**Background**

Biology laboratories spin small sample tubes for a few seconds to bring droplets down from caps and walls. The shared centrifuge is too far away and too slow for that. They want a mini centrifuge for each bench, worked with gloved hands dozens of times a day. It is a middle-priced product, and cost matters at 30,000 a year. We mould plastic laboratory ware and assemble it by hand.

**Goals**

- Spin eight 1.5 or 2 mL tubes (body 10.8 mm, rim 13 x 1.2 mm, up to 40.6 mm long) at one fixed speed, with at least 2,000 x g at their tips.
- Also take two strips of eight 0.2 mL tubes (6.0 mm at the shoulder, pitch 9 mm), and single 0.5 mL (for an 8.1 mm bore) and 0.2 mL tubes. Changing over needs no tools and at most 25 N.
- Closing the lid starts the run, with at most 15 N. Releasing it takes at most 12 N. The open lid stays up by itself.
- The motor never runs with the lid open, and loses power before the lid is free. The rotor stops within 10 s.

**Constraints**

- Closed size at most 170 mm wide, 180 mm deep and 135 mm high. Mass at most 500 g with all accessories, without the supply.
- Runs from our 24 V, 2 A plug-in supply with a 5.5 x 2.1 mm plug.
- Works at 5 to 40 °C. Wiped with detergent or 70% ethanol; whatever holds the tubes is autoclaved at 121 °C.
- Liquid from one burst 2 mL tube stays off the electrics, and a loose tube stays inside.
- Withstands 30 N on the closed lid and 20 N on its release.
- Under 60 dB(A) at 1 m.
- Our moulds take at most four side slides. Assembly uses no glue or welding.

The designer's answer:

**What 2,000 x g asks of the rotor**

With radius r in mm and speed n in rpm, the field is 1.118e-6 × r × n². A 7,000 rpm motor and tips at 49 mm give 2,680 x g, and still 2,420 if the motor runs 5% slow.

A full tube weighs about 3 g, with its centre near 38 mm. At 733 rad/s it pulls 0.003 × 0.038 × 733² = 61 N. That is the load on each tube hole, and also the rotating force when one tube is missing.

**Layout choices**

| Question | Chosen | Alternative | Why it loses |
|---|---|---|---|
| Tube angle to the axis | 48° | 30°, same circle of mouths | Tips at 21 + 38 × sin 30° = 40 mm: 2,190 x g, and 1,980 at 5% slow |
| | | 90°, lying flat | Opposite mouths are 42 mm apart, so a 40.6 mm tube leaves no room for fingers |
| Drive | Rotor on the motor shaft | Belt from a motor alongside | Lower, but adds a spindle, bearings, pulleys and a belt; 120 mm of height already fits |
| Interlock | Lid switch and latch switch in series | Lid switch only | It opens only after the lid has begun to rise |
| | | Latch switch only | The latch springs home with the lid open, and the motor would start |

The mouths sit on a 21 mm radius, which leaves about 3 mm between the 13.4 mm rim seats. At 16 mm the seats would overlap.

**One push to close, one to open**

The latch is one moulding: button, two hooks, guide rod and switch cam. As the lid comes down, its two tabs run down 22° ramps and push the latch back. The hooks then spring 1.9 mm into the tabs' windows. The spring gives 4.1 N at rest and 0.41 N/mm more, so 5.3 N at the full 3 mm stroke.

The cam opens its switch 0.8 mm into the stroke, while the hooks still hold by 1.1 mm. Power therefore goes before the lid is free. A sprung plunger then lifts the lid's front by 7 mm for the fingers, and lets the second switch open. Either switch also puts a resistor across the motor as a brake; the program does not draw that resistor.

The lid turns to 100°, past its balance point, where two heels land on the rear wall. Four O-rings on the hinge pins damp it.

A 20 N push on the button ends in the rod's stop on the base, 13 mm above the floor. The 8 x 1.8 mm stop alone would see 20 × 13 / 4.3 = 60 MPa, too much for ABS. A 6 mm buttress behind it, with a low rib under both, brings this to about 8 MPa.

**A rotor that pulls off by hand**

The hub's post has a taper of 10° a side, which centres the rotor without play, and two flats that drive it. The rotor stands 0.5 mm clear of the hub's top, so only the taper bears. Two snap fingers catch a ledge in the rotor, and their 45° barbs draw it down. Spinning throws the fingers outward, deeper into their hold. The strip rotor has the same socket.

**Running above the critical speed**

The motor hangs on a steel plate in three hollow grommets of 5 N/mm each. With about 0.15 kg afloat, the bounce lies at √(15,000 / 0.15) = 316 rad/s, or 3,000 rpm, well below running speed. The rocking mode is estimated at under 4,000 rpm, still to be tested. The motor's terminals hang 3.25 mm above the base's floor. The hub's cone is 2.75 mm above the deck's dish, so a hard press lands the cone first.

**Where spilt liquid goes**

The dish round the shaft holds about 10 mL. Its inner lip stands 1.5 mm higher than the deck, so an overflow runs outward, away from the motor. The cone overhangs the lip. Liquid flung onto the lid runs to the rim groove, which falls to the front and the rear. At the front it drips through the tab slots in front of a dam on the base, and leaves by vents. At the rear it can run out through the hinge notches and down the wall that carries the power switch and jack. A bare wall would lead it onto both, so a rib like a shallow roof stands 3 mm out above them. It falls 12° to either side and ends 31 mm from the middle, past both. Its draft tilts the top 0.5° outward. From a notch's inner edge, 10 mm from the middle, liquid thus drifts 21 × tan 0.5° / tan 12° = 0.9 mm outward before it leaves the rib's end. The housing's rear slide forms the rib, and the open lid's heels land above it. Board and switches stand behind the dam.

**Pieces, materials and processes**

At 30,000 a year moulds pay for every plastic piece.

| Piece | Material | Process | What it asks of the shape |
|---|---|---|---|
| Housing | ABS | Injection mould, four slides | 2 mm walls, draft, cored hinge block |
| Base | ABS | Injection mould, straight pull | Screw towers hollow from below |
| Lid | PC | Injection mould, three slides | Windows and pin holes reached from outside |
| Latch | PC | Injection mould, pulled along its stroke | No undercut, hollow button |
| Plunger | Acetal | Injection mould, straight pull | Drafted stem |
| Hub | Acetal on brass C360 | Moulded over a turned insert, two slides | Groove and knurl on the insert |
| Tube and strip rotors | PP-GF30 | Injection mould, straight pull | Mould halves meet inside each hole |
| Adapters, 8 + 8 | PP | Injection mould | Core forms the bore |
| Feet, 5 | NBR | Compression mould | Parted at the shoulder |
| Motor plate | Steel DC01, zinc | Stamping | Webs no thinner than the sheet |
| Hinge pins, 2 | Stainless 304 | Cold heading | Chamfered end, flat head |
| Springs, 2 alike | Stainless 304 | Coiling | Stated preload |
| Board | FR4 | Etched and soldered | Copper clear of screw heads |

PC suits the lid because a loose 3 g tube at 28 m/s strikes it with ½ × 0.003 × 28² = 1.2 J. PP-GF30 bears autoclaving.

Bought: the 24 V, 14 W motor, rocker switch, jack, microswitches, grommets, O-rings and screws.

**Order of assembly**

1. Fit grommets and motor to the plate, and screw it into the upturned housing.
2. Slide on the hub and tighten its set screw on the shaft's flat.
3. Fit plunger, latch, springs, rocker switch and jack.
4. Snap on the rotor. Put the O-rings in the lid, lay it on and press in the pins.
5. Fit feet and board to the base, connect the leads, and close with three screws from below.

**Check against the brief**

| Target | Verdict |
|---|---|
| Eight tubes, 2,000 x g | 2,680 at 7,000 rpm; 2,000 needs 6,050 rpm, and the motor's speed against the tubes' air drag is to be tested |
| Strips and small tubes | Met: 6.1 mm holes at 9 mm pitch in the second rotor, 8.1 and 6.1 mm bores in the adapters |
| Changeover, 25 N, no tools | Estimated 14 N; to be tested |
| Closing 15 N, release 12 N | Estimated 12 N and 7 N; to be tested |
| Lid stays open | Met: it balances near 63° and rests at 100° |
| Gloved hands, dozens of runs a day | Button 28 x 7 mm; wear of latch, snap fingers and switches to be tested |
| Closing starts the run; never runs with the lid open | Met in normal use; missed if a thin tool presses the plunger through its slot; a magnet in the lid and a reed switch under the deck, with a transistor for the motor's current, must join the series; the magnet's hold without glue and the lift at which the reed opens have to be worked out |
| Power cut before the lid is free | Met: 0.8 mm against 1.9 mm |
| Stop in 10 s | To be tested |
| Size | Met: 150 x 163 x 120 mm |
| Mass, 500 g | 425 g as drawn; the pieces still missing must stay within the other 75 g, and have to be weighed |
| 24 V, 2 A supply | Jack fits the 5.5 x 2.1 mm plug; 14 / 24 = 0.58 A running; an estimated 1.9 A at the start, to be tested with the bolt's coil on |
| Temperature, cleaning, autoclave | To be tested |
| One burst tube | Dish holds it; at the rear wall the rib leads flung liquid past switch and jack, with 0.9 mm of drift on its 3 mm; to be tested there and elsewhere |
| Loose tube stays inside | To be tested |
| 30 N on the lid | To be tested |
| 20 N on the release | Pressed at its middle, 3 MPa in the rod and 8 MPa in the stop; pressed at one end, to be tested |
| 60 dB(A) | To be tested |
| Four slides, no glue or welding | Met as drawn: housing four, lid three, hub two; screws, snaps and press fits. The magnet's hold is open |
| Cost | Not costed; moulds, bought parts and assembly must be priced before release |

Nothing locks the lid until the rotor stands still. The user must wait for the brake. Fingers can reach the spinning rotor, so a solenoid bolt must stop the latch between 0.8 and 1.9 mm until the rotor stands still; its cost and its hold against a 20 N push have to be worked out. From the first press until the lid has opened, the board must keep the motor off and braked, or a button let go early would start it again.

There is no imbalance sensor, so tubes must be loaded in opposite pairs. A lone tube will be spun all the same. It pulls sideways and rocks the motor; with that mode at 4,000 rpm, the grommets pass on about 61 / ((7,000 / 4,000)² − 1) = 30 N of its 61 N. The machine weighs 4 N, so its feet can't hold it. An imbalance switch must cut the motor in time, and then a lone tube must be tested for creep off the bench.

Trade-offs I accept:

- There is no timer.
- The middle tubes of a strip see only about 1,600 x g, as their tips run at 30 mm.
- The dam has a gap for the latch spring, which the burst-tube test must include, and nothing is sealed. The machine may be wiped but not soaked.

The model below still lacks the bolt with its circuit, the reed switch with its magnet and transistor, and the imbalance switch. All three hold back its release, as do the pricing, the weighing, the lone tube's test and every other test still to be done above.

design.py (build123d, millimetres) builds the pieces and their assembly, and ends with product, the parts list, where each made piece names the folder of its shop programs. Its other words: bodies: what moves as one, the first standing still; joins: how the copies of a body hold; joints: a tree, each at 0 in the pose drawn; after: joints that move first; holds_by: the pair that keeps a setting, or hand, or load; stops: copies that meet at the end of a range; followers: pushed along until they touch; springs: their two ends; cables: drawn only; order: each copy with the way it comes from, and how far; show: about six seconds of the product at work; comes_out: pulls right out; beside: lies by the product; limbs: a latch, tab or flap that bends as part of its piece; yearly: how many are made in a year; spec: the ratings, loads, sizes and flows of such a product; aside: pushed off its place meanwhile. Part 1 of 2:

FILE: design.py
"""Mini centrifuge for eight 1.5/2 mL tubes, 7000 rpm."""
from functools import cache
from math import atan, cos, degrees, radians, sin, tan

from build123d import *


SUB, KEEP = Mode.SUBTRACT, Mode.INTERSECT
UP, DOWN = (Align.CENTER, Align.CENTER, Align.MIN), (Align.CENTER, Align.CENTER, Align.MAX)
SIDES = (-1, 1)

# Housing
WALL, DRAFT = 2, 1.5
SKIRT_R, SKIRT_Z = 75, 6
RIM_R, RIM_Z, ARCH_R = 73, 52.5, 275  # the rim is highest at the sides
WAIST = (74.4, 30)
LIP_R, LIP_H = 72, 1.5  # groove for the lid's edge
DECK_R, DECK_Z, DISH_R, DISH_Z = 68, 60.5, 41, 58
WELL_R, WELL_H = 14, 4  # spill lip under the hub
TAIL_Y, TAIL_X, FLANK = 80, 35, (58, 44)  # rear wall
EYE_W, EYE_H, EYE_Z = 7.6, 3.6, 36
NOSE_W, NOSE_H, NOSE_Z = 5, 4.4, 35
PORT_X, PORT_Z, ROCKER_CUT, JACK_D = 18, 20, (19.2, 12.9), 8  # rear switch and jack
EAVE_X, EAVE_Y, EAVE_Z, EAVE_T, EAVE_FALL = 31, TAIL_Y + 2.5, 35.4, 1.2, 12  # rib that leads liquid past them; it clears the open lid's heels
PILOT, BOSS_D, CLEAR_D = 2.3, 6, 3.3  # for 2.9 thread-forming screws
THIRDS = (90, 210, 330)
CEILING = DISH_Z - WALL
TOWER_R, TOWER_Z = 52, 49  # case screws
REST_R, REST_ANGLES = 70.8, (30, 150, 248, 292)  # ribs that stand on the base's edge beside its feet
FORK_X, FORK_Z, LEAD_D = 45, 46, 1.4  # two forks that grip the leads

# Lid and hinge
DOME_R, DOME_Z, DOME_TOP = 71.4, 40, 120
HINGE_Y, HINGE_Z, LID_OPEN = 75.3, 44.5, 100
BLOCK_W, BLOCK_R = 64, 3.5  # hinge block
KNUCKLE_X, KNUCKLE_W, NOTCH_W, NOTCH_DROP = 16.5, 12.4, 13, 5
PIN_WALL = 3.5  # beside each notch
HEEL_DROPS = (7.5, 10.5)  # the open lid's heels lie on the rear wall, this far under the pins
HEEL = [Vector(TAIL_Y - HINGE_Y - (HINGE_Z - drop - SKIRT_Z) * tan(radians(DRAFT)), -drop).rotate(Axis.Z, LID_OPEN) for drop in HEEL_DROPS]
HEEL_Z = HINGE_Z + HEEL[1].Y
SHELF_Z, SHELF_HALF, GUSSET_H, GUSSET_GAP = HINGE_Z + 4.7, [(50, 48), (28, HINGE_Y + 1)], 24, 7.6  # spread the heels' load into the dome
RIM_SHIFT = (0, 0.8, 0.22)  # the lid's edge lands at the front and stays 0.4 clear at the hinge
PIN_D, PIN_X, PIN_KNURL, PIN_HEAD = 3, 6.5, 9, (4.5, 1)  # the head stops the pin, and draws it out again
PIN_L = BLOCK_W / 2 - PIN_X
DRAG_BORE, DRAG_CORD, DRAG_SLOT, DRAG_STEP = 2.5, 2, 1.7, 2.3  # O-rings in the knuckles drag on the pins, about 45 N mm in all
DRAG_XS = [s * KNUCKLE_X + k * DRAG_STEP for s in SIDES for k in SIDES]
TAB_X, TAB_W, TAB_Z = 19, 10.5, 30.5  # the two tabs that the hooks catch
TABS = (-TAB_X, TAB_X)
CATCH_W, CATCH_Z, CATCH_H = 5, 33.3, 6.2  # windows in the tabs
PEG_W, PEG_Z = 4, 35.5  # between the tabs; presses the plunger

# Latch
BUTTON_W, BUTTON_H, BUTTON_Z, BUTTON_Y, BUTTON_R = 28.4, 7, 18, -77.5, 40
STROKE, PLAY = 3, 0.2
LATCH_Y, STEM_W, YOKE_W = -60, 16, 7  # back of the latch
HOOK_R, HOOK_W, HOOK_Z, HOOK_TOP, HOOK_RAMP = 71.4, 3.4, CATCH_Z + 0.5, 39, 22  # the hooks catch 1.9 deep
ROD_D, ROD_L = 3.4, 21  # guide rod
SPRING_D, SPRING_WIRE, SPRING_L = 6, 0.5, 15  # one spring for latch and plunger
RIB_Y = LATCH_Y + SPRING_L

# Plunger: lifts the freed lid a finger's width, and works the lid switch from behind the dam
PLUNGER_AT, PLUNGER_D, PLUNGER_ENDS, POP = (-11, -49.5), 4, (5.5, 49), 7
ARM_Z, ARM_T, ARM_W, ARM_END = 30.5, 2.5, 5, (0, 0.5 - DECK_R)
WEB_L, WEB_T, WEB_H = 16, 2, 4  # keeps the arm straight under the spring, and stops the plunger on its socket
NUB_Y, NUB_L, NUB_H = -50.3, 1.6, 0.8  # keeps the lid switch made when lid and latch rise through their play
PAD_SLOT = 5.6

# Base
FLOOR_Z, FLOOR_R, TRAY_Z, TRAY_GAP = 3, 66, 10, 0.4
FOOT_R, FOOT_D, FOOT_STEM, TAIL_FOOT = 60, 11, 6, (28, 69)
FEET = [(0, -FOOT_R), *[(s * x, y) for x, y in ((FOOT_R, 0), TAIL_FOOT) for s in SIDES]]
VENT_R, VENT_W, VENT_L, VENT_STEP, VENTS = 68, 2.5, 5, 7.5, 37
DAM_Y, DAM_W, DAM_Z = -55, 64, 28  # what drips through the lid's slots stays before it and leaves by the vents

# Drive
MOTOR_D, MOTOR_L, SHAFT_D, SHAFT_L, SHAFT_FLAT = 27.7, 38, 2.3, 20, 0.85
MOTOR_BOSS, MOTOR_SCREW_X, TERMINAL_X, LOCK_T = 10, 8, 10, 0.4
PLATE_T, MOUNT_R, LOBE_R, MOTOR_HOLE = 1.5, 25, 8.5, 2.7
GROMMET_D, GROMMET_NECK, GROMMET_H, WASHER_T = 13, 9, 10, 0.8  # soft enough for critical speeds under 4000 rpm with either rotor
GROMMET_Z = CEILING - GROMMET_H
MOTOR_Z = GROMMET_Z + (GROMMET_H - PLATE_T) / 2
INSERT_D, INSERT_L, INSERT_BORE, INSERT_DRILL = 10, 12, 2.32, 2.1  # slides onto the shaft
INSERT_GROOVE = (9, 3.5, 1.5)  # diameter, height, width
SET_D, SET_L, SET_Z, SET_DRILL, SET_DEPTHS, KEY_D = 3, 4, 8.5, 2.5, (6.8, 5.5), 3.4  # set screw; its hole is drilled and tapped so deep

# Hub, with heights from its flat top, and rotors, with heights from their underside
HUB_Z, HUB_R, CONE_R, CONE_H, CONE_STEP = MOTOR_Z + SHAFT_L + WALL, 16, 26.5, 11.5, (23, -8.3)  # the hub rests on the shaft's end
SEAT_GAP = 0.5  # under either rotor, so that only the taper bears
SEAT_Z = HUB_Z + SEAT_GAP
POST_R, POST_H, POST_FLAT, TAPER, MOUTH = 8.2, 9, 5.9, 10, 1.5  # taper in degrees a side, driving flats and lead-in
LEDGE_Z, FINGER_W, FINGER_T, BARB, PRELOAD = 12, 4.8, 1.6, 0.8, 0.35  # snap fingers; the seated rotor keeps them bent by the preload
ROTOR_R, ROTOR_H, BRIM_Z, CROWN_R, BOWL_R, BOWL_T, WAIST_R = 39, 28, 15.5, 31.5, 14, 3.3, 14.8
CAP_R, CAP_Z, RING_R = 5.75, LEDGE_Z + 5, 7.25
SLEEVE_R = 10  # one sleeve for both rotors
TUBE_HOLE, TUBE_SEAT, LEAD_IN, CRADLE_W = 11, 13.4, 0.5, 7  # tube 1.5/2 mL hole, and the seat for its rim
TUBE_R, TUBE_Z, TUBE_ANGLE, PLACES = 21, 21.5, 48, 8  # samples at a radius of 49: 2680 x g; the bowl lies square to the tubes
BOWL_SLOPE = tan(radians(TUBE_ANGLE))
BOWL_Z = TUBE_Z - (TUBE_R - BOWL_R) * BOWL_SLOPE
STRIP_HOLE, STRIP_PITCH, STRIP_L = 6.1, 9, 77  # plain holes for tube 0.2 mL, pitch 9
WING_X, WING_RISE, WING_T, WING_ANGLE, TROUGH_T = 11, 9, 4, 45, 2.8
WING_STEP = WING_T * sin(radians(WING_ANGLE))
ADAPTER_D, ADAPTER_L, COLLAR_D, COLLAR_T = 10.8, 17, 13, 1.2  # outside like tube 1.5
BORE_05, BORE_02, CONE_02 = 8.1, 6.1, 17  # tube 0.5 hole; tube 0.2 hole and its cone

# Board and switches
BOARD_T, BOARD_Z, BOARD_HOLE, BOARD_SCREW = 1.6, 21.2, 3.2, (27, -45)
BOARD_HALF = [(32, -17), (32, -50), (15.5, -50), (15.5, -35.5)]
BOARD_OUTLINE = BOARD_HALF + [(-x, y) for x, y in reversed(BOARD_HALF)]
SWITCH_X, SWITCH_Y, SWITCH_SIZE, SWITCH_PITCH, SWITCH_HOLE = 19, -41, (5.8, 12.8, 6.5), 5.08, 1.2
LEVER_T, LEVER_L, LEVER_Y, LEVER_FREE, LEVER_TRAVEL = 0.3, 15, 4.5, 10, 14  # degrees; it switches 3 from its free place
PIVOT_Y, PIVOT_Z = SWITCH_Y + LEVER_Y, ARM_Z - LEVER_T / 2
LEVER_RISES = (-degrees(atan(NUB_H / (PIVOT_Y - NUB_Y - NUB_L / 2))), LEVER_FREE)  # latched: the plunger holds the left lever down, and the latch's cam leaves the right one free
PLUG_X, PLUG_Y, PLUG_PITCH = 25, -27, {1: 2.5, -1: 2}  # supply and motor take different plugs

# Snap action of the bought rocker switch, with depths from the rocker's pivot
ROCKER_THROW, ROCKER_STOP, ROCKER_FLOOR, ROCKER_TAB_X = 20, 5, 10, 3.5
SNAP_D, SNAP_WIRE, SNAP_L, SNAP_SEAT = 2.4, 0.35, 4.5, -2  # the coil spring in the rocker
CUP_R, CUP_TRAVEL, TIP_R, TIP_DEPTH, GUIDE_DEPTH = 1.7, 1, 0.6, 7.6, 6  # the hollow plunger, its round tip, and the stem that guides it
BLADE_L, BLADE_W, BLADE_T, BLADE_DEPTH, BLADE_TILT = 8.6, 3, 0.4, 7.9, 4  # the contact blade rocks on a knife edge
CREST_H, CREST_SLOPE = 1, 26  # the plunger clicks over the blade's crest
CONTACT_R = (ROCKER_FLOOR - BLADE_DEPTH) * cos(radians(BLADE_TILT)) - ROCKER_TAB_X * sin(radians(BLADE_TILT)) - CREST_H


def polar(r, angle, z=0):
    return (r * cos(radians(angle)), r * sin(radians(angle)), z)


def turned(*outline, rounds=()):
    """A body of revolution about z from (r, z) corners; rounds: (corner, radius)."""
    with BuildPart() as body:
        with BuildSketch(Plane.XZ) as section:
            Polygon(*outline, align=None)
            for corner, radius in rounds:
                fillet(section.vertices().sort_by_distance(outline[corner])[0], radius)
        revolve(axis=Axis.Z)
    return body.part


def drafted(plane, width, height, depth, taper=0.6, radius=0):
    """A block that stands on a plane and narrows away from it."""
    with BuildPart() as block:
        with BuildSketch(plane):
            RectangleRounded(width, height, radius) if radius else Rectangle(width, height)
        extrude(amount=depth, taper=taper)
    return block.part


def up(x, y, z):
    return Plane((x, y, z), (1, 0, 0), (0, 0, 1))


def down(x, y, z):
    return Plane((x, y, z), (1, 0, 0), (0, 0, -1))


def forward(x, y, z):
    return Plane((x, y, z), (1, 0, 0), (0, -1, 0))


def rear(x):
    """A place on the outside of the rear wall."""
    return Plane((x, TAIL_Y - (PORT_Z - SKIRT_Z) * tan(radians(DRAFT)), PORT_Z), (1, 0, 0), (0, cos(radians(DRAFT)), sin(radians(DRAFT))))


def under_rim(drop):
    """All that lies below the arched rim, lowered by drop."""
    with BuildPart() as arch:
        with Locations((0, 0, RIM_Z - drop - ARCH_R)):
            Cylinder(ARCH_R, 4 * SKIRT_R, rotation=(0, 90, 0))
    return arch.part


def tail(inset):
    """Plan of the tail that carries the hinge."""
    with BuildSketch() as plan:
        Polygon(FLANK, (TAIL_X, TAIL_Y), (-TAIL_X, TAIL_Y), (-FLANK[0], FLANK[1]), align=None)
        fillet(plan.vertices().group_by(Axis.Y)[-1], 6)
        if inset:
            offset(amount=-inset)
    return plan.sketch


@cache
def case(inset):
    """The housing's form, inset from its skin."""
    with BuildPart() as form:
        with BuildSketch(Plane.XZ):
            with BuildLine():
                side = ThreePointArc((SKIRT_R - inset, SKIRT_Z), (WAIST[0] - inset, WAIST[1]), (RIM_R - inset, RIM_Z + 1))
                Polyline(side @ 1, (0, RIM_Z + 1), (0, SKIRT_Z), side @ 0)
            make_face()
        revolve(axis=Axis.Z)
        with BuildSketch(up(0, 0, SKIRT_Z)):
            add(tail(inset))
        extrude(amount=RIM_Z - SKIRT_Z, taper=DRAFT)
        add(under_rim(inset + LIP_H if inset else 0), mode=KEEP)
        if not inset:
            add(turned((0, 30), (LIP_R - 0.2, 30), (LIP_R + 0.1, DECK_Z), (0, DECK_Z)) - under_rim(LIP_H), mode=SUB)
        add(turned((0, 30), (DECK_R - inset, 30), (DECK_R - 0.4 - inset, 51 - 0.3 * inset), (60.5 - 0.55 * inset, DECK_Z - inset),
                   (DISH_R + 0.3 * inset, DECK_Z - inset), (DISH_R - 4 + 0.3 * inset, DISH_Z - inset), (0, DISH_Z - inset),
                   rounds=[(2, 16 - inset), (3, 10 - inset), (4, 4 - inset), (5, 3 + inset)]))
    return form.part


def front_windows():
    """Two half-moon windows, the square one, and the opening for the button."""
    with BuildPart() as windows:
        with BuildSketch(Plane.XZ.offset(DECK_R)):
            with Locations(*[(s * TAB_X, EYE_Z) for s in SIDES]):
                Ellipse(EYE_W / 2, EYE_H)
            split(bisect_by=Plane.ZX.offset(EYE_Z))
            with Locations((0, BUTTON_Z)):
                RectangleRounded(BUTTON_W + PLAY, BUTTON_H + PLAY, 2)
        extrude(amount=14)
        add(drafted(forward(0, -DOME_R, NOSE_Z), NOSE_W, NOSE_H, 10, 0, 0.4))
    return windows.part


def rear_windows():
    with BuildPart() as windows:
        with BuildSketch(forward(0, TAIL_Y - 1, PORT_Z)):
            with Locations((PORT_X, 0)):
                Rectangle(*ROCKER_CUT)
            with Locations((-PORT_X, 0)):
                Circle(JACK_D / 2 + 0.1)
        extrude(amount=2 * WALL, both=True)
    return windows.part


def pin_hole(side, d):
    return Plane((side * (PIN_X - 1), HINGE_Y, HINGE_Z), z_dir=(side, 0, 0)) * Solid.make_cylinder(d / 2, PIN_L + 10)


def block_cores():
    """The hinge block is hollow between and beside its notches."""
    inner, outer, end = KNUCKLE_X - NOTCH_W / 2 - PIN_WALL, KNUCKLE_X + NOTCH_W / 2 + PIN_WALL, BLOCK_W / 2 - WALL
    spans = [(-end, -outer), (-inner, inner), (outer, end)]
    return [drafted(up((a + b) / 2, HINGE_Y, HINGE_Z - 8), b - a, 3.2, 9.6) for a, b in spans]


def notches():
    return [drafted(up(s * KNUCKLE_X, HINGE_Y + 1, HINGE_Z - NOTCH_DROP), NOTCH_W, 16.6, 10, -1) for s in SIDES]


def make_housing():
    with BuildPart() as housing:
        add(case(0))
        block = drafted(up(0, HINGE_Y, HINGE_Z - 5), BLOCK_W + 2, 2 * BLOCK_R + 0.2, BLOCK_R + 5, 1, 3.4)
        add(block.fillet(3, block.edges().group_by(Axis.Z)[-1]) & drafted(up(0, HINGE_Y, HINGE_Z - 5), BLOCK_W + 0.05, 20, 10, 0.5))
        add([case(WALL), *block_cores()], mode=SUB)
        # floors of the notches, each on two ribs
        with Locations(*[(s * KNUCKLE_X, HINGE_Y - 3.4, HINGE_Z - NOTCH_DROP) for s in SIDES]):
            add(drafted(down(0, 0, 1.8), NOTCH_W + 2 * PIN_WALL + 0.6, 12, WALL + 1.8, 2))
            add([drafted(down(s * (NOTCH_W + PIN_WALL) / 2, 0.15, -1), 1.5, 11.8, 8) for s in SIDES])
        add([*notches(), *[pin_hole(s, PIN_D - 0.02) for s in SIDES]], mode=SUB)
        # the plunger's socket, and two ribs that guide its pad
        with Locations(PLUNGER_AT):
            mouth, bore = ARM_Z + ARM_T + WEB_H + POP, (PLUNGER_D + PLAY) / 2
            add(turned((bore, mouth), (bore + 1.2, mouth), (bore + 1.4, DECK_Z - 1.5), (bore - 0.17, DECK_Z - 1.5)))
        add([drafted(down(s * (PAD_SLOT + 1.5) / 2, -DOME_R + 0.4, HOOK_TOP + 2), 1.5, 4.4, HOOK_TOP + 2 - DAM_Z, 0.5) & case(WALL / 2) for s in SIDES])
        # slots for the lid's tabs and peg
        with BuildSketch(up(0, 0, HOOK_TOP - 2)):
            with Locations(*[(x, -DECK_R) for x in TABS]):
                Rectangle(TAB_W + 1, 20)
            with Locations((0, -DECK_R)):
                Rectangle(PAD_SLOT, 20)
            Circle(LIP_R, mode=KEEP)
            Circle(DECK_R + 0.4, mode=SUB)
        extrude(amount=10, mode=SUB)
        add([front_windows(), rear_windows()], mode=SUB)
        # roof-shaped rib over the rear switch and jack
        with BuildSketch(forward(0, EAVE_Y, 0)):
            eave_end = EAVE_Z - EAVE_X * tan(radians(EAVE_FALL))
            ridge = [(EAVE_X, eave_end), (0, EAVE_Z), (-EAVE_X, eave_end)]
            Polygon(*ridge, *[(x, z - EAVE_T) for x, z in reversed(ridge)], align=None)
        extrude(amount=EAVE_Y - TAIL_Y + 1.5, taper=-0.5)
        # shaft opening inside its spill lip
        add(turned((0, CEILING + 1), (WELL_R + 2, CEILING + 1), (WELL_R + 1.8, DISH_Z + WELL_H), (0, DISH_Z + WELL_H)))
        add(turned((0, CEILING), (WELL_R, CEILING), (WELL_R + 0.2, DISH_Z + WELL_H), (0, DISH_Z + WELL_H)), mode=SUB)
        # spigots for the grommets, bosses for the case screws
        with Locations(*[polar(MOUNT_R, a) for a in THIRDS]):
            add(turned((PILOT / 2, GROMMET_Z), (BOSS_D / 2 - 0.1, GROMMET_Z), (BOSS_D / 2, CEILING), (PILOT / 2 - 0.1, CEILING)))
        with Locations(*[polar(TOWER_R, a) for a in THIRDS]):
            add(turned((PILOT / 2, TOWER_Z), (BOSS_D / 2, TOWER_Z), (BOSS_D / 2 + 0.15, DECK_Z - 1.5), (PILOT / 2 - 0.1, DECK_Z - 1.5)))
        rest = drafted(down(REST_R + 1.6, 0, RIM_Z), 4, 1.8, RIM_Z - TRAY_Z, 0.5)
        add([rest.rotate(Axis.Z, a) & case(WALL / 2) for a in REST_ANGLES])
        # forks for the leads
        add([drafted(down(s * FORK_X, 0, DECK_Z - 1.5), 7, 1.4, DECK_Z - 1.5 - FORK_Z) for s in SIDES])
        with BuildSketch(forward(0, 0, FORK_Z)):
            with Locations(*[(s * FORK_X, 0) for s in SIDES]):
                SlotCenterToCenter(6 * LEAD_D, LEAD_D - 0.1, rotation=90)
                Trapezoid(2 * LEAD_D, 1, 50, align=(Align.CENTER, Align.MIN))
        extrude(amount=1, both=True, mode=SUB)
        # channel rib: seat of the latch spring, slotted for the rod
        rib_z = BUTTON_Z - 4
        with BuildSketch(up(0, RIB_Y, rib_z)):
            Polygon((-7, 0), (7, 0), (7, 8), (5.8, 8), (5.8, 1.2), (-5.8, 1.2), (-5.8, 8), (-7, 8), align=None)
        add(extrude(amount=DECK_Z - rib_z, taper=-0.55, mode=Mode.PRIVATE) & case(WALL / 2))
        with BuildSketch(forward(0, RIB_Y + 3, rib_z)):
            SlotCenterToCenter(2 * (BUTTON_Z - rib_z), ROD_D + PLAY, rotation=90)
        extrude(amount=5, mode=SUB)
    return housing.part


@cache
def dome(inset):
    with BuildPart() as form:
        with BuildSketch(forward(0, 0, DOME_Z)):
            Ellipse(DOME_R - inset, DOME_TOP - DOME_Z - inset)
            Rectangle(DOME_TOP, DOME_TOP, align=(Align.MIN, Align.MIN), mode=KEEP)
        revolve(axis=Axis.Z)
    return form.part


def catch_windows():
    return [drafted(forward(x, LATCH_Y - 3, CATCH_Z + CATCH_H / 2), CATCH_W, CATCH_H, 20, 0, 0.6) for x in TABS]


def drag_slots():
    """Open below; each holds an O-ring in line with the pin."""
    with BuildPart() as slots:
        with BuildSketch(*[Plane((x, HINGE_Y, HINGE_Z - 4), (0, 1, 0), (1, 0, 0)) for x in DRAG_XS]):
            Rectangle(20, 8 + PIN_D + 2 * DRAG_CORD)
        extrude(amount=DRAG_SLOT / 2, both=True)
    return slots.part


def under_lid():
    return Pos(RIM_SHIFT) * under_rim(LIP_H)


def shelf(bottom, top):
    with BuildPart() as slab:
        with BuildSketch(up(0, 0, bottom)):
            Polygon(*SHELF_HALF, *[(-x, y) for x, y in reversed(SHELF_HALF)], align=None)
        extrude(amount=top - bottom)
    return slab.part


def make_lid():
    with BuildPart() as knuckle:
        with BuildSketch(Plane((0, HINGE_Y, HINGE_Z), (0, 1, 0), (1, 0, 0))):
            Circle(3.6)
            Polygon((-16, -0.5), (-11, -0.5), (-0.8, -3.4), (2.8, -2), (3.65, 0), (3.7, HEEL[0].Y), *HEEL, HEEL[1] + Vector(-0.3, 2), (-16, GUSSET_H), align=None)
        extrude(amount=KNUCKLE_W, both=True)
        add(drafted(up(0, HINGE_Y, HEEL_Z), KNUCKLE_W, 40, GUSSET_H) + drafted(down(0, HINGE_Y, HEEL_Z), KNUCKLE_W, 40, 12), mode=KEEP)
        add(drafted(up(0, HINGE_Y, SHELF_Z + WALL + 0.2), GUSSET_GAP, 40, GUSSET_H, -0.6), mode=SUB)
    with BuildPart() as tabs:
        with BuildSketch(Plane.XZ):
            with Locations(*[(x, TAB_Z) for x in TABS]):
                Trapezoid(TAB_W, 13, 88, rotation=180, align=(Align.CENTER, Align.MAX))
            with Locations((0, PEG_Z)):
                Trapezoid(PEG_W, 13, 88, rotation=180, align=(Align.CENTER, Align.MAX))
        extrude(amount=SKIRT_R)
        add(turned((DOME_R - 1.85, TAB_Z), (DOME_R - 0.8, TAB_Z), (DOME_R - 0.48, TAB_Z + 2), (DOME_R - 0.3, TAB_Z + 13), (DOME_R - 2, TAB_Z + 13)), mode=KEEP)
    with BuildPart() as lid:
        add(dome(0))
        add(under_lid(), mode=SUB)
        add(shelf(TAB_Z, SHELF_Z) - turned((0, TAB_Z), (DOME_R - 0.7, TAB_Z), (DOME_R - 0.52, SHELF_Z), (0, SHELF_Z)), mode=SUB)  # draft under the shelf
        add(shelf(SHELF_Z, SHELF_Z + WALL))
        with Locations(*[(s * KNUCKLE_X, 0) for s in SIDES]):
            add(knuckle.part)
        add(dome(WALL), mode=SUB)
        add(tabs.part)
        add([*catch_windows(), drag_slots(), *[pin_hole(s, PIN_D + PLAY) for s in SIDES]], mode=SUB)
    return lid.part


def button_cores():
    width = (BUTTON_W - ROD_D) / 2 - 1.5
    face = Pos(0, BUTTON_Y + BUTTON_R, 0) * Solid.make_cylinder(BUTTON_R - WALL, RIM_Z)
    return [drafted(forward(s * (ROD_D + width) / 2, LATCH_Y, BUTTON_Z), width, BUTTON_H - 3, 20, radius=0.8) & face for s in SIDES]


def make_latch():
    with BuildPart() as hooks:
        add([drafted(forward(x, LATCH_Y, (HOOK_Z + HOOK_TOP) / 2), HOOK_W, HOOK_TOP - HOOK_Z, 12) for x in TABS])
        add(turned((0, HOOK_Z - 1), (HOOK_R, HOOK_Z - 1), (HOOK_R, HOOK_Z + 0.5), (HOOK_R - 5 * tan(radians(HOOK_RAMP)), HOOK_Z + 5.5), (0, HOOK_Z + 5.5)), mode=KEEP)
    with BuildPart() as cam:  # trips the latch switch 0.8 into the stroke, so that the motor runs only with the hooks home
        tip = Vector(SWITCH_X, PIVOT_Y - LEVER_L * cos(radians(LEVER_FREE)), ARM_Z + LEVER_L * sin(radians(LEVER_FREE)) + 0.15)
        add(drafted(Plane((SWITCH_X, LATCH_Y, tip.Z - 1.2), (1, 0, 0), (0, 1, 0)), 3, 5.6, tip.Y + 0.5 - LATCH_Y))
        split(bisect_by=Plane(tip, z_dir=(0, -1, 1)))
    with BuildPart() as latch:
        add(drafted(forward(0, LATCH_Y, BUTTON_Z), BUTTON_W, BUTTON_H, 20, radius=2))
        with Locations((0, BUTTON_Y + BUTTON_R)):
            Cylinder(BUTTON_R, RIM_Z, align=UP, mode=KEEP)
        fillet(latch.faces().sort_by(Axis.Y)[0].edges(), 0.8)
        add(drafted(forward(0, LATCH_Y, BUTTON_Z), STEM_W, BUTTON_H + 2.4, 15) & case(WALL))  # flange: rests on the wall
        with BuildSketch(forward(0, LATCH_Y, 0)) as yoke:
            outer, inner = TAB_X + YOKE_W / 2, TAB_X - YOKE_W / 2
            half = [(BUTTON_W / 2 - 2, BUTTON_Z + 2.5), (outer, ARM_Z - 4), (outer, HOOK_TOP + 0.5), (inner, HOOK_TOP + 0.5), (inner - 2, ARM_Z - 1)]
            Polygon(*half, *[(-x, z) for x, z in reversed(half)], align=None)
            fillet([v for row in yoke.vertices().group_by(Axis.Y)[1:3] for v in row], 2)
        extrude(amount=3)
        add([hooks.part, cam.part])
        add(button_cores(), mode=SUB)
        with Locations(Plane((0, LATCH_Y, BUTTON_Z), z_dir=(0, 1, 0))):
            Cone(ROD_D / 2, ROD_D / 2 - 0.22, ROD_L, align=UP)
    return latch.part


def make_plunger():
    r, (low, high), top = PLUNGER_D / 2, PLUNGER_ENDS, ARM_Z + ARM_T
    with BuildPart() as plunger:
        with BuildSketch(up(0, 0, ARM_Z)):
            for end in (ARM_END, (-SWITCH_X, PLUNGER_AT[1])):
                SlotArc(Edge.make_line(PLUNGER_AT, end), ARM_W)
            with Locations(PLUNGER_AT):
                Circle(SPRING_D / 2 + 0.3)
        extrude(amount=ARM_T)
        with Locations(PLUNGER_AT):
            add(turned((0, low), (r - 0.9, low), (r - 0.22, low + 1), (r, ARM_Z), (r, top), (r - 0.14, high - 0.5), (r - 0.5, high), (0, high)))
        along = (Vector(ARM_END) - Vector(PLUNGER_AT)).normalized()
        add(drafted(Plane(Vector(*PLUNGER_AT, top) + along * WEB_L / 2, along, (0, 0, 1)), WEB_L, WEB_T, WEB_H))
        add(drafted(down(-SWITCH_X, NUB_Y, ARM_Z), 3, NUB_L, NUB_H))
        # the pad under the lid's peg; its lower end is a drip nose
        for way, length in ((up, PEG_Z - ARM_Z), (down, 2)):
            add(drafted(way(0, -DECK_R - 2.1, ARM_Z), PAD_SLOT - 2 * PLAY, 2.8, length))
    return plunger.part


def tray(inset):
    """The base's form, inset from its skin."""
    edge, floor = SKIRT_R - WALL - TRAY_GAP - inset, FLOOR_Z + inset
    with BuildPart() as form:
        add(turned((0, floor), (FLOOR_R - 0.25 * inset, floor), (edge - 0.1, SKIRT_Z + 0.5 + 0.6 * inset), (edge, TRAY_Z), (0, TRAY_Z)))
        with BuildSketch(up(0, 0, TRAY_Z)):
            add(tail(WALL + TRAY_GAP + inset))
        extrude(amount=floor - TRAY_Z, taper=DRAFT)
    return form.part


def base_wells():
    """Hollows of the screw towers and the board's bosses, open below."""
    tower = turned((0, FLOOR_Z), (3.7, FLOOR_Z), (3.2, TOWER_Z - WALL), (0, TOWER_Z - WALL))
    boss = turned((0, FLOOR_Z), (1.7, FLOOR_Z), (1.6, BOARD_Z - 10.5), (0, BOARD_Z - 10.5))
    return [Pos(polar(TOWER_R, a)) * tower for a in THIRDS] + [Pos(s * BOARD_SCREW[0], BOARD_SCREW[1]) * boss for s in SIDES]


def make_base():
    floor, rod_end = FLOOR_Z + WALL, LATCH_Y + ROD_L + STROKE
    with BuildPart() as base:
        add(tray(0))
        add(tray(WALL), mode=SUB)
        with Locations(*[polar(TOWER_R, a) for a in THIRDS]):
            add(turned((CLEAR_D / 2, floor), (5.2, floor), (4.7, TOWER_Z), (CLEAR_D / 2, TOWER_Z)))
        with Locations(*[(s * BOARD_SCREW[0], BOARD_SCREW[1]) for s in SIDES]):
            add(turned((0, floor), (BOSS_D / 2 + 0.2, floor), (BOSS_D / 2, BOARD_Z), (PILOT / 2, BOARD_Z), (PILOT / 2, BOARD_Z - 9), (0, BOARD_Z - 9)))
        add(base_wells(), mode=SUB)
        # the latch rod's stop, with a saddle before it, a buttress behind it and a low rib under both
        add(drafted(up(0, rod_end + 0.77, floor), 8, 1.8, BUTTON_Z + 2 - floor))
        for y, length, top in [(-3, 7, BUTTON_Z - ROD_D / 2 - PLAY), (4, 6, BUTTON_Z + 1.5), (-4.5, 29, TRAY_Z)]:
            add(drafted(up(0, rod_end + y, floor), 1.8, length, top - floor))
        # the dam, parted for the latch spring; the plunger's guide and spring seat; a rest under each plug of the board
        add(drafted(up(0, DAM_Y, floor), DAM_W, 1.6, DAM_Z - floor, 0.5) - drafted(up(0, DAM_Y, BUTTON_Z - 4), SPRING_D + 1.5, 4, DAM_Z, -1))
        with Locations(PLUNGER_AT):
            seat, bore = ARM_Z - SPRING_L, PLUNGER_D / 2
            add(turned((bore - 0.1, floor), (bore + 1.5, floor), (bore + 1.4, seat), (bore + 0.35, seat), (bore, seat - 0.5)))
        add([drafted(up(s * PLUG_X, PLUG_Y + 5, floor), 8, 1.6, BOARD_Z - floor) for s in SIDES])
        with BuildSketch():
            with PolarLocations(VENT_R, VENTS, 270 - VENTS // 2 * VENT_STEP, VENTS * VENT_STEP):
                SlotOverall(VENT_L, VENT_W)
            with PolarLocations(MOTOR_D / 2 + 1, 12):
                SlotOverall(2 * VENT_L, VENT_W)
            with Locations(*FEET):
                Circle(FOOT_STEM / 2)
        extrude(amount=TRAY_Z - 1, mode=SUB)
    return base.part


def make_foot():
    neck, r = FLOOR_Z + WALL, FOOT_STEM / 2
    return turned((1.4, 0), (FOOT_D / 2 - 0.5, 0), (FOOT_D / 2, FLOOR_Z), (r, FLOOR_Z), (r, neck), (r + 0.6, neck), (r + 0.6, neck + 0.5),
                  (r - 0.8, neck + 3), (0, neck + 3), (0, neck + 1), (1.3, neck + 1), rounds=[(1, 0.8)])


def taper_r(z):
    return POST_R - z * tan(radians(TAPER))


def flats(gap, width, height):
    return drafted(Plane.XY, 2 * (POST_FLAT + 0.1 - gap), width, height, 0.5)


def socket(height):
    """The taper on which either rotor seats and centres, with two driving flats and a lead-in."""
    end, lead = POST_H + 0.5, 2
    with BuildPart() as form:
        add(turned((0, 0), (POST_R + 1, 0), (taper_r(lead), lead), (taper_r(end), end), (taper_r(end) - 0.03, height), (0, height)))
        add(flats(0, 4 * POST_R, height) + drafted(Plane.XY, 2 * (POST_FLAT + 0.1 + MOUTH), 4 * POST_R, lead + 0.5, 35), mode=KEEP)
    return form.part


def make_insert():  # the knurl is drawn plain
    d, z, w = INSERT_GROOVE
    r, bore, (drilled, tapped) = INSERT_D / 2, INSERT_BORE / 2, SET_DEPTHS
    with BuildPart() as insert:
        add(turned((bore + 0.2, 0), (r - 0.3, 0), (r, 0.3), (r, z), (d / 2, z), (d / 2, z + w), (r, z + w), (r, INSERT_L), (bore, INSERT_L), (bore, 0.2)))
        with Locations(Plane((r, 0, SET_Z), z_dir=(-1, 0, 0))):
            add(turned((0, 0), (SET_D / 2, 0), (SET_D / 2, tapped), (SET_DRILL / 2, tapped), (SET_DRILL / 2, drilled), (0, drilled + SET_DRILL / 2 / tan(radians(59)))), mode=SUB)
    return insert.part


def key_hole(side):
    """The way to the set screw; its twin opposite keeps the balance."""
    return Plane((side * (INSERT_D / 2 - 0.5), 0, SET_Z - WALL - INSERT_L), z_dir=(side, 0, 0)) * Solid.make_cone(KEY_D / 2 - 0.1, KEY_D / 2 + 0.15, CONE_R)


def make_hub():
    """The cone stays on the shaft when rotors are changed. With its set screw eased it lifts off, under the rotor as a foot, and bares the dish."""
    face, ledge, r = POST_FLAT - 0.1, SEAT_GAP + LEDGE_Z, INSERT_D / 2
    d, z, w = INSERT_GROOVE
    foot, (step_r, step_z) = -WALL - INSERT_L, CONE_STEP
    with BuildPart() as hub:
        add(turned((0, 0), (HUB_R, 0), CONE_STEP, (step_r + 1.6, step_z - 0.3), (CONE_R - 0.04, 1.3 - CONE_H), (CONE_R, -CONE_H), (step_r + 0.2, -CONE_H), (HUB_R - 0.9, -WALL),
                   (r + 1.8, -WALL), (r + 1.6, foot + 1), (r, foot + 1), (r, foot + z), (d / 2, foot + z), (d / 2, foot + z + w), (r, foot + z + w), (r, -WALL), (0, -WALL),
                   rounds=[(1, 2), (2, 0.6), (3, 2), (8, 0.8)]))
        add([key_hole(s) for s in SIDES], mode=SUB)
        with BuildPart():
            high = SEAT_GAP + POST_H
            Cone(taper_r(-SEAT_GAP), taper_r(POST_H), high, align=UP)
            add(flats(0.1, 4 * POST_R, high), mode=KEEP)
            Cone(POST_FLAT - 1, POST_FLAT - 0.8, high, align=UP, mode=SUB)
            add(drafted(Plane.XY, 4 * POST_R, FINGER_W + 2.2, high, -0.6), mode=SUB)
        with BuildPart() as finger:  # drawn unbent; the barb's 45 degree ramp draws the rotor down on the taper
            root, tip = ledge - PRELOAD - 0.1, ledge + BARB - PRELOAD
            with BuildSketch(Plane.XZ):
                Polygon((face - FINGER_T - 0.1, 0), (face, 0), (face, root), (POST_FLAT + BARB, tip), (POST_FLAT + BARB, tip + 0.3),
                        (face - 0.4, tip + 2.2), (face - FINGER_T + 0.1, tip + 2.2), align=None)
            extrude(amount=FINGER_W / 2, both=True)
        add(finger.part.rotate(Axis.Z, 180))
        add(drafted(Plane.XY, 2 * (face - FINGER_T - 1), 1.6, ledge + 0.5, 0.5))  # stops either finger after 1.2 mm
    return hub.part


def tube_axis(place):
    """The seat of a tube's rim, just under the bowl's face; z points up and inward."""
    return Rot(0, 0, (place + 0.5) * 360 / PLACES) * Pos(TUBE_R, 0, TUBE_Z) * Rot(0, -TUBE_ANGLE, 0) * Pos(0, 0, -0.15)


def under_bowl(r):
    return r, BOWL_Z + (r - BOWL_R) * BOWL_SLOPE - BOWL_T / cos(radians(TUBE_ANGLE))


def make_rotor():
    r, floor = TUBE_HOLE / 2, BOWL_Z - 3
    with BuildPart() as cradle:  # the hole runs on through it, and beds the tube out to the brim
        with BuildSketch(Plane.XZ):
            Polygon(under_bowl(TUBE_R + 4.5), (CROWN_R + 1, BRIM_Z), (ROTOR_R - 2, BRIM_Z), (CROWN_R - 1, ROTOR_H - 4), (CROWN_R - 4, ROTOR_H - 2), align=None)
        extrude(amount=CRADLE_W, both=True)
        add(drafted(down(CROWN_R, 0, ROTOR_H), 20, CRADLE_W, ROTOR_H), mode=KEEP)
    with BuildPart() as rotor:
        add(turned((0, CAP_Z), (CAP_R - 0.1, CAP_Z), (CAP_R, LEDGE_Z), (RING_R - 0.1, LEDGE_Z), (RING_R, BOWL_Z), (BOWL_R, BOWL_Z),
                   (BOWL_R + (ROTOR_H - BOWL_Z) / BOWL_SLOPE, ROTOR_H), (CROWN_R - 0.2, ROTOR_H), (CROWN_R, ROTOR_H - 3.5), (ROTOR_R - 0.03, BRIM_Z + 1.3), (ROTOR_R, BRIM_Z),
                   (ROTOR_R - 3.6, BRIM_Z), under_bowl(CROWN_R - 3.7), under_bowl(WAIST_R), (WAIST_R - 0.3, 0), (WAIST_R - 2.1, 0), (WAIST_R - 2.3, floor),
                   (SLEEVE_R, floor), (SLEEVE_R - 0.15, 0), (0, 0), rounds=[(1, 0.6), (5, 1), (6, 3), (7, 2.2), (8, 1), (12, 1), (13, 1.5), (16, 0.8), (17, 0.8)]))
        add(socket(LEDGE_Z - WALL), mode=SUB)
        Cone(CAP_R - 1.5, CAP_R - 1.7, CAP_Z - 1.8, align=UP, mode=SUB)
        add(flats(0, FINGER_W + 1, CAP_Z - 1.8), mode=SUB)  # opens into the ring groove: the barbs' ledge
        with PolarLocations(0, PLACES, 180 / PLACES):
            add(cradle.part)
        with Locations(*[tube_axis(k) for k in range(PLACES)]):
            add(turned((0, -18), (r, -18), (r, -LEAD_IN), (r + 1.15 * LEAD_IN, 0), (TUBE_SEAT / 2, 0), (TUBE_SEAT / 2 + 1.85, 1.6), (0, 1.6)), mode=SUB)
    return rotor.part


def strip_axes():
    """The mouths of the eight holes in each wing."""
    return [Rot(0, 0, turn) * Pos(WING_X + WING_RISE / 2, (k - 3.5) * STRIP_PITCH, LEDGE_Z + WING_RISE / 2) * Rot(0, -WING_ANGLE, 0) for turn in (0, 180) for k in range(8)]


def make_strip_rotor():  # open at its ends, for the tabs of a strip
    top, floor, edge, r = LEDGE_Z + WING_RISE, LEDGE_Z - TROUGH_T, WING_X + WING_RISE, STRIP_HOLE / 2
    with BuildPart() as hole:  # its sides are relieved along the mould's pull, where a spinning tube does not bear
        add(turned((0, -WING_T - 1), (r, -WING_T - 1), (r, -LEAD_IN), (r + 2.1 * LEAD_IN, LEAD_IN), (0, LEAD_IN)))
        with BuildSketch(forward(0, 0, -(WING_T + LEAD_IN) / 2)):
            for s in SIDES:
                Polygon((0, -s * 0.1), (s * (r - 0.2), s * (r - 0.3)), (0, s * (r - 0.3)), align=None)
        extrude(amount=r - 0.03, both=True)
    with BuildPart() as rotor:
        with BuildSketch(Plane.XZ):
            half = [(WING_X + 2 * WING_STEP - TROUGH_T, floor), (edge + WING_STEP, top - WING_STEP), (edge + 0.8, top), (edge, top), (WING_X, LEDGE_Z)]
            Polygon(*half, *[(-x, z) for x, z in reversed(half)], align=None)
        extrude(amount=STRIP_L / 2 + 1, both=True)
        add(drafted(up(0, 0, floor), 2 * (edge + WING_STEP - 0.6), STRIP_L, top, 1, 4), mode=KEEP)
        Cone(SLEEVE_R - 0.15, SLEEVE_R, floor + 0.5, align=UP)
        add(socket(LEDGE_Z), mode=SUB)
        with Locations(*strip_axes()):
            add(hole.part, mode=SUB)
    return rotor.part


def make_adapter(*inside):
    """A sleeve that hangs in the tube rotor by its collar; it stands on the collar's face."""
    r = ADAPTER_D / 2
    return turned((COLLAR_D / 2, 0), (COLLAR_D / 2, COLLAR_T), (r, COLLAR_T), (r - 0.15, ADAPTER_L), *inside)


def make_adapter_05():
    r = BORE_05 / 2
    return make_adapter((r - 0.03, ADAPTER_L), (r + 0.12, LEAD_IN), (r + 0.12 + LEAD_IN, 0))


def make_adapter_02():  # cored from below round the cone
    r, shoulder = BORE_02 / 2, 7
    tip, rim = r - (ADAPTER_L - shoulder) * tan(radians(CONE_02 / 2)), ADAPTER_D / 2 - 1.2
    return make_adapter((rim, ADAPTER_L), (rim - 0.1, shoulder + 4), (r + 0.4, shoulder + 4), (tip + 1, ADAPTER_L), (tip, ADAPTER_L), (r, shoulder), (r + 0.06, LEAD_IN), (r + 0.06 + LEAD_IN, 0))


PLATE_CORNERS = [polar(MOUNT_R + 2 * LOBE_R, a)[:2] for a in THIRDS]
PLATE_HOLES = [((0, 0), MOTOR_BOSS + 0.1), *[((s * MOTOR_SCREW_X, 0), MOTOR_HOLE) for s in SIDES], *[(polar(MOUNT_R, a)[:2], GROMMET_NECK) for a in THIRDS]]


def make_motor_plate():
    with BuildPart() as plate:
        with BuildSketch() as flat:
            Polygon(*PLATE_CORNERS, align=None)
            fillet(flat.vertices(), LOBE_R)
            for at, d in PLATE_HOLES:
                with Locations(at):
                    Circle(d / 2, mode=SUB)
        extrude(amount=PLATE_T)
    return plate.part


def make_board():
    with BuildPart() as board:
        with BuildSketch() as flat:
            Polygon(*reversed(BOARD_OUTLINE), align=None)
            fillet(flat.vertices(), 1)
            with Locations(*[(s * BOARD_SCREW[0], BOARD_SCREW[1]) for s in SIDES]):
                Circle(BOARD_HOLE / 2, mode=SUB)
            with Locations(*[(s * SWITCH_X, SWITCH_Y + k * SWITCH_PITCH) for s in SIDES for k in (-1, 0, 1)]):
                Circle(SWITCH_HOLE / 2, mode=SUB)
        extrude(amount=BOARD_T, dir=(0, 0, 1))
    return board.part


def make_latch_spring():  # the room that its coils take
    r = SPRING_D / 2
    return turned((r - SPRING_WIRE, 0), (r, 0), (r, SPRING_L), (r - SPRING_WIRE, SPRING_L))


PIN_OUTLINE = [(0, 0), (PIN_D / 2 - 0.5, 0), (PIN_D / 2, 1), (PIN_D / 2, PIN_L), (PIN_HEAD[0] / 2, PIN_L), (PIN_HEAD[0] / 2, PIN_L + PIN_HEAD[1] - 0.3),
               (PIN_HEAD[0] / 2 - 0.4, PIN_L + PIN_HEAD[1]), (0, PIN_L + PIN_HEAD[1])]


def make_hinge_pin():  # the knurl under its head is drawn plain
    return turned(*PIN_OUTLINE)


# Bought parts
def make_motor():
    r, bore = MOTOR_D / 2, SHAFT_D / 2 + 0.02
    with BuildPart() as motor:
        add(turned((bore, 2.5), (MOTOR_BOSS / 2, 2.5), (MOTOR_BOSS / 2, 0), (r, 0), (r, -MOTOR_L), (5, -MOTOR_L), (5, -MOTOR_L - 2.5), (bore, -MOTOR_L - 2.5), rounds=[(3, 1)]))
        with Locations(*[(s * MOTOR_SCREW_X, 0) for s in SIDES]):
            Cylinder(1.25, 5, align=DOWN, mode=SUB)
        with Locations(*[(s * TERMINAL_X, 0, -MOTOR_L) for s in SIDES]):
            Box(0.5, 2.8, 4, align=DOWN)
    return motor.part


def make_motor_shaft():
    with BuildPart() as shaft:
        add(turned((0, -MOTOR_L - 3), (SHAFT_D / 2, -MOTOR_L - 3), (SHAFT_D / 2, SHAFT_L - 0.2), (SHAFT_D / 2 - 0.2, SHAFT_L), (0, SHAFT_L)))
        with Locations((SHAFT_FLAT + 1, 0, SHAFT_L)):
            Box(2, SHAFT_D, 7, align=DOWN, mode=SUB)
    return shaft.part


def make_set_screw():
    with BuildPart() as screw:
        add(turned((0, -SET_L), (SET_D / 2 - 0.36, -SET_L), (SET_D / 2, 0.36 - SET_L), (SET_D / 2, 0), (0, 0)))
        with BuildSketch():
            RegularPolygon(0.75, 6, major_radius=False)
        extrude(amount=-1.5, mode=SUB)
    return screw.part


def make_drag_ring():  # drawn unsqueezed
    with BuildPart() as ring:
        Torus((DRAG_BORE + DRAG_CORD) / 2, DRAG_CORD / 2)
    return ring.part


def make_grommet():  # as squeezed between deck and washer; the neck floats clear of the spigot
    bore, neck, r, lip = BOSS_D / 2, GROMMET_NECK / 2, GROMMET_D / 2, (GROMMET_H - PLATE_T) / 2
    half = [(neck - 0.8, lip - 1), (r - 1.3, lip - 1), (bore, 1), (bore, 0), (neck - 0.2, 0), (neck - 0.2, 0.8), (r, lip - 1.3), (r, lip), (neck, lip)]
    return turned(*half, *[(x, GROMMET_H - z) for x, z in reversed(half)])


def make_washer(bore, d, t):
    return turned((bore / 2, 0), (d / 2, 0), (d / 2, t), (bore / 2, t))


def make_screw(d, length, head, high, point):
    with BuildPart() as screw:
        add(turned((0, -length), (max(d / 2 - point / 2, 0.3), -length), (d / 2, point - length), (d / 2, 0), (head / 2, 0), (head / 2, high), (0, high), rounds=[(5, high / 2)]))
        with Locations((0, 0, high)), PolarLocations(0, 2, 0, 180):
            Box(head / 2, d / 5, high / 2, align=DOWN, mode=SUB)
    return screw.part


BOARD_TOP = BOARD_Z + BOARD_T
LEVER_Z = PIVOT_Z - BOARD_TOP


def make_lid_switch():
    with BuildPart() as switch:
        Box(*SWITCH_SIZE, align=UP)
        with Locations(*[(0, k * SWITCH_PITCH) for k in (-1, 0, 1)]):
            Cylinder(0.5, 3.2, align=DOWN)
        with Locations(*[(s * 2.2, LEVER_Y, SWITCH_SIZE[2]) for s in SIDES]):
            Box(1.2, 2.4, 2, align=UP)
        with Locations((0, LEVER_Y, LEVER_Z)):
            Cylinder(0.45, 5, rotation=(0, 90, 0), mode=SUB)
    return switch.part


def make_switch_lever():
    with BuildPart() as lever:
        Box(3, LEVER_L, LEVER_T, align=(Align.CENTER, Align.MAX, Align.CENTER))
        Cylinder(0.4, 4.8, rotation=(0, 90, 0))
    return lever.part


def make_rocker_switch():
    with BuildPart() as switch:
        Box(19, 12.7, 11, align=DOWN)
        Box(21, 15, 2, align=UP)
        with BuildSketch(Plane.XZ):
            for s in SIDES:
                Polygon((s * 9.4, -WALL), (s * 10.1, -WALL), (s * 9.4, -7), align=None)
        extrude(amount=3, both=True)
        with Locations(*[(s * ROCKER_TAB_X, 0, -11) for s in SIDES]):
            Box(0.8, 4.8, 6, align=DOWN)
        for length, width, depth in ((17, 10.4, ROCKER_STOP), (BLADE_L + 0.4, 10.4, GUIDE_DEPTH + 0.6), (BLADE_L + 0.4, BLADE_W + PLAY, ROCKER_FLOOR)):
            with Locations((0, 0, -depth)):
                Box(length, width, depth + 2, align=UP, mode=SUB)
        with BuildSketch(forward(0, 0, -ROCKER_FLOOR)):  # one tab's knife edge, between the other tab's contact and a plastic rest
            Polygon((-0.5, 0), (0.5, 0), (0, ROCKER_FLOOR - BLADE_DEPTH), align=None)
            with Locations(*[(s * ROCKER_TAB_X, 0) for s in SIDES]):
                Circle(CONTACT_R)
        extrude(amount=BLADE_W / 2, both=True)
        Cylinder(1.05, 12, rotation=(90, 0, 0), mode=SUB)
    return switch.part


SNAP_AXIS = Rot(0, 180 - ROCKER_THROW / 2, 0)  # z runs from the rocker's pivot toward the blade


def make_rocker():  # two flats under it land in the case at the ends of its throw
    keel = ROCKER_STOP * tan(radians(ROCKER_THROW / 2))
    with BuildPart() as rocker:
        with BuildSketch(Plane.XZ):
            Circle(8.2)
            Polygon((-9, -ROCKER_STOP), (keel, -ROCKER_STOP), (9, (9 - keel) * tan(radians(ROCKER_THROW)) - ROCKER_STOP), (9, 5.4), (0, 3), (-9, 2.2), align=None, mode=KEEP)
        extrude(amount=5, both=True)
        Cylinder(1, 11.8, rotation=(90, 0, 0))
        with Locations(SNAP_AXIS * Pos(0, 0, SNAP_SEAT)):
            Cylinder(CUP_R + 0.7, GUIDE_DEPTH - SNAP_SEAT, align=UP)
            Cylinder(CUP_R + 0.05, ROCKER_FLOOR, align=UP, mode=SUB)
    return rocker.part

def make_rocker_spring():  # the room that its coils take
    return make_washer(SNAP_D - 2 * SNAP_WIRE, SNAP_D, SNAP_L)


def make_rocker_plunger():
    bore, rim, floor = SNAP_D / 2 + 0.05, SNAP_SEAT + CUP_TRAVEL, SNAP_SEAT + SNAP_L
    with BuildPart() as plunger:
        add(turned((0, floor), (bore, floor), (bore, rim), (CUP_R, rim), (CUP_R, GUIDE_DEPTH), (TIP_R, TIP_DEPTH), (0, TIP_DEPTH)))
        with Locations((0, 0, TIP_DEPTH)):
            Sphere(TIP_R)
    return plunger.part


def make_contact_blade():
    foot = CREST_H / tan(radians(CREST_SLOPE))
    with BuildPart() as blade:
        with BuildSketch(Plane.XZ):
            under = Polygon((-BLADE_L, -2 * CREST_H), (BLADE_L, -2 * CREST_H), (BLADE_L, -CREST_H), (foot, -CREST_H), (0, 0), (-foot, -CREST_H), (-BLADE_L, -CREST_H), align=None)
            offset(amount=BLADE_T)
            add(under, mode=SUB)
            Rectangle(BLADE_L, 3 * CREST_H, mode=KEEP)
        extrude(amount=BLADE_W / 2, both=True)
    return blade.part


def make_jack():  # for a 5.5 x 2.1 DC plug
    return turned((0, -13), (3.25, -13), (3.25, -8), (JACK_D / 2, -8), (JACK_D / 2, 0), (5, 0), (5, 2), (2.85, 2), (2.85, -7.5), (1, -7.5), (1, 0.5), (0, 0.5))


def make_jack_nut():
    with BuildPart() as nut:
        with BuildSketch():
            RegularPolygon(6.5, 6, major_radius=False)
            Circle(JACK_D / 2, mode=SUB)
        extrude(amount=4)
    return nut.part


INSERT_Z = HUB_Z - WALL - INSERT_L
ADAPTER_XS = [(k - (PLACES - 1) / 2) * (COLLAR_D + 1) for k in range(PLACES)]
ROCKER_PLACE, JACK_PLACE = Location(rear(PORT_X)), Location(rear(-PORT_X))
SNAP_PLACE = ROCKER_PLACE * SNAP_AXIS
FLIP = Rot(180, 0, 0)

if __name__ == "__main__":
    screw, motor_screw = make_screw(2.9, 9.5, 5.5, 2.4, 2.3), make_screw(2.5, 5, 5, 2.1, 0.3)
    washer, lock_washer = make_washer(3.2, 9, WASHER_T), make_washer(2.7, 5.5, LOCK_T)
    foot, grommet, pin, drag_ring, spring = make_foot(), make_grommet(), make_hinge_pin(), make_drag_ring(), make_latch_spring()
    switch, lever, adapter_05, adapter_02 = make_lid_switch(), make_switch_lever(), make_adapter_05(), make_adapter_02()
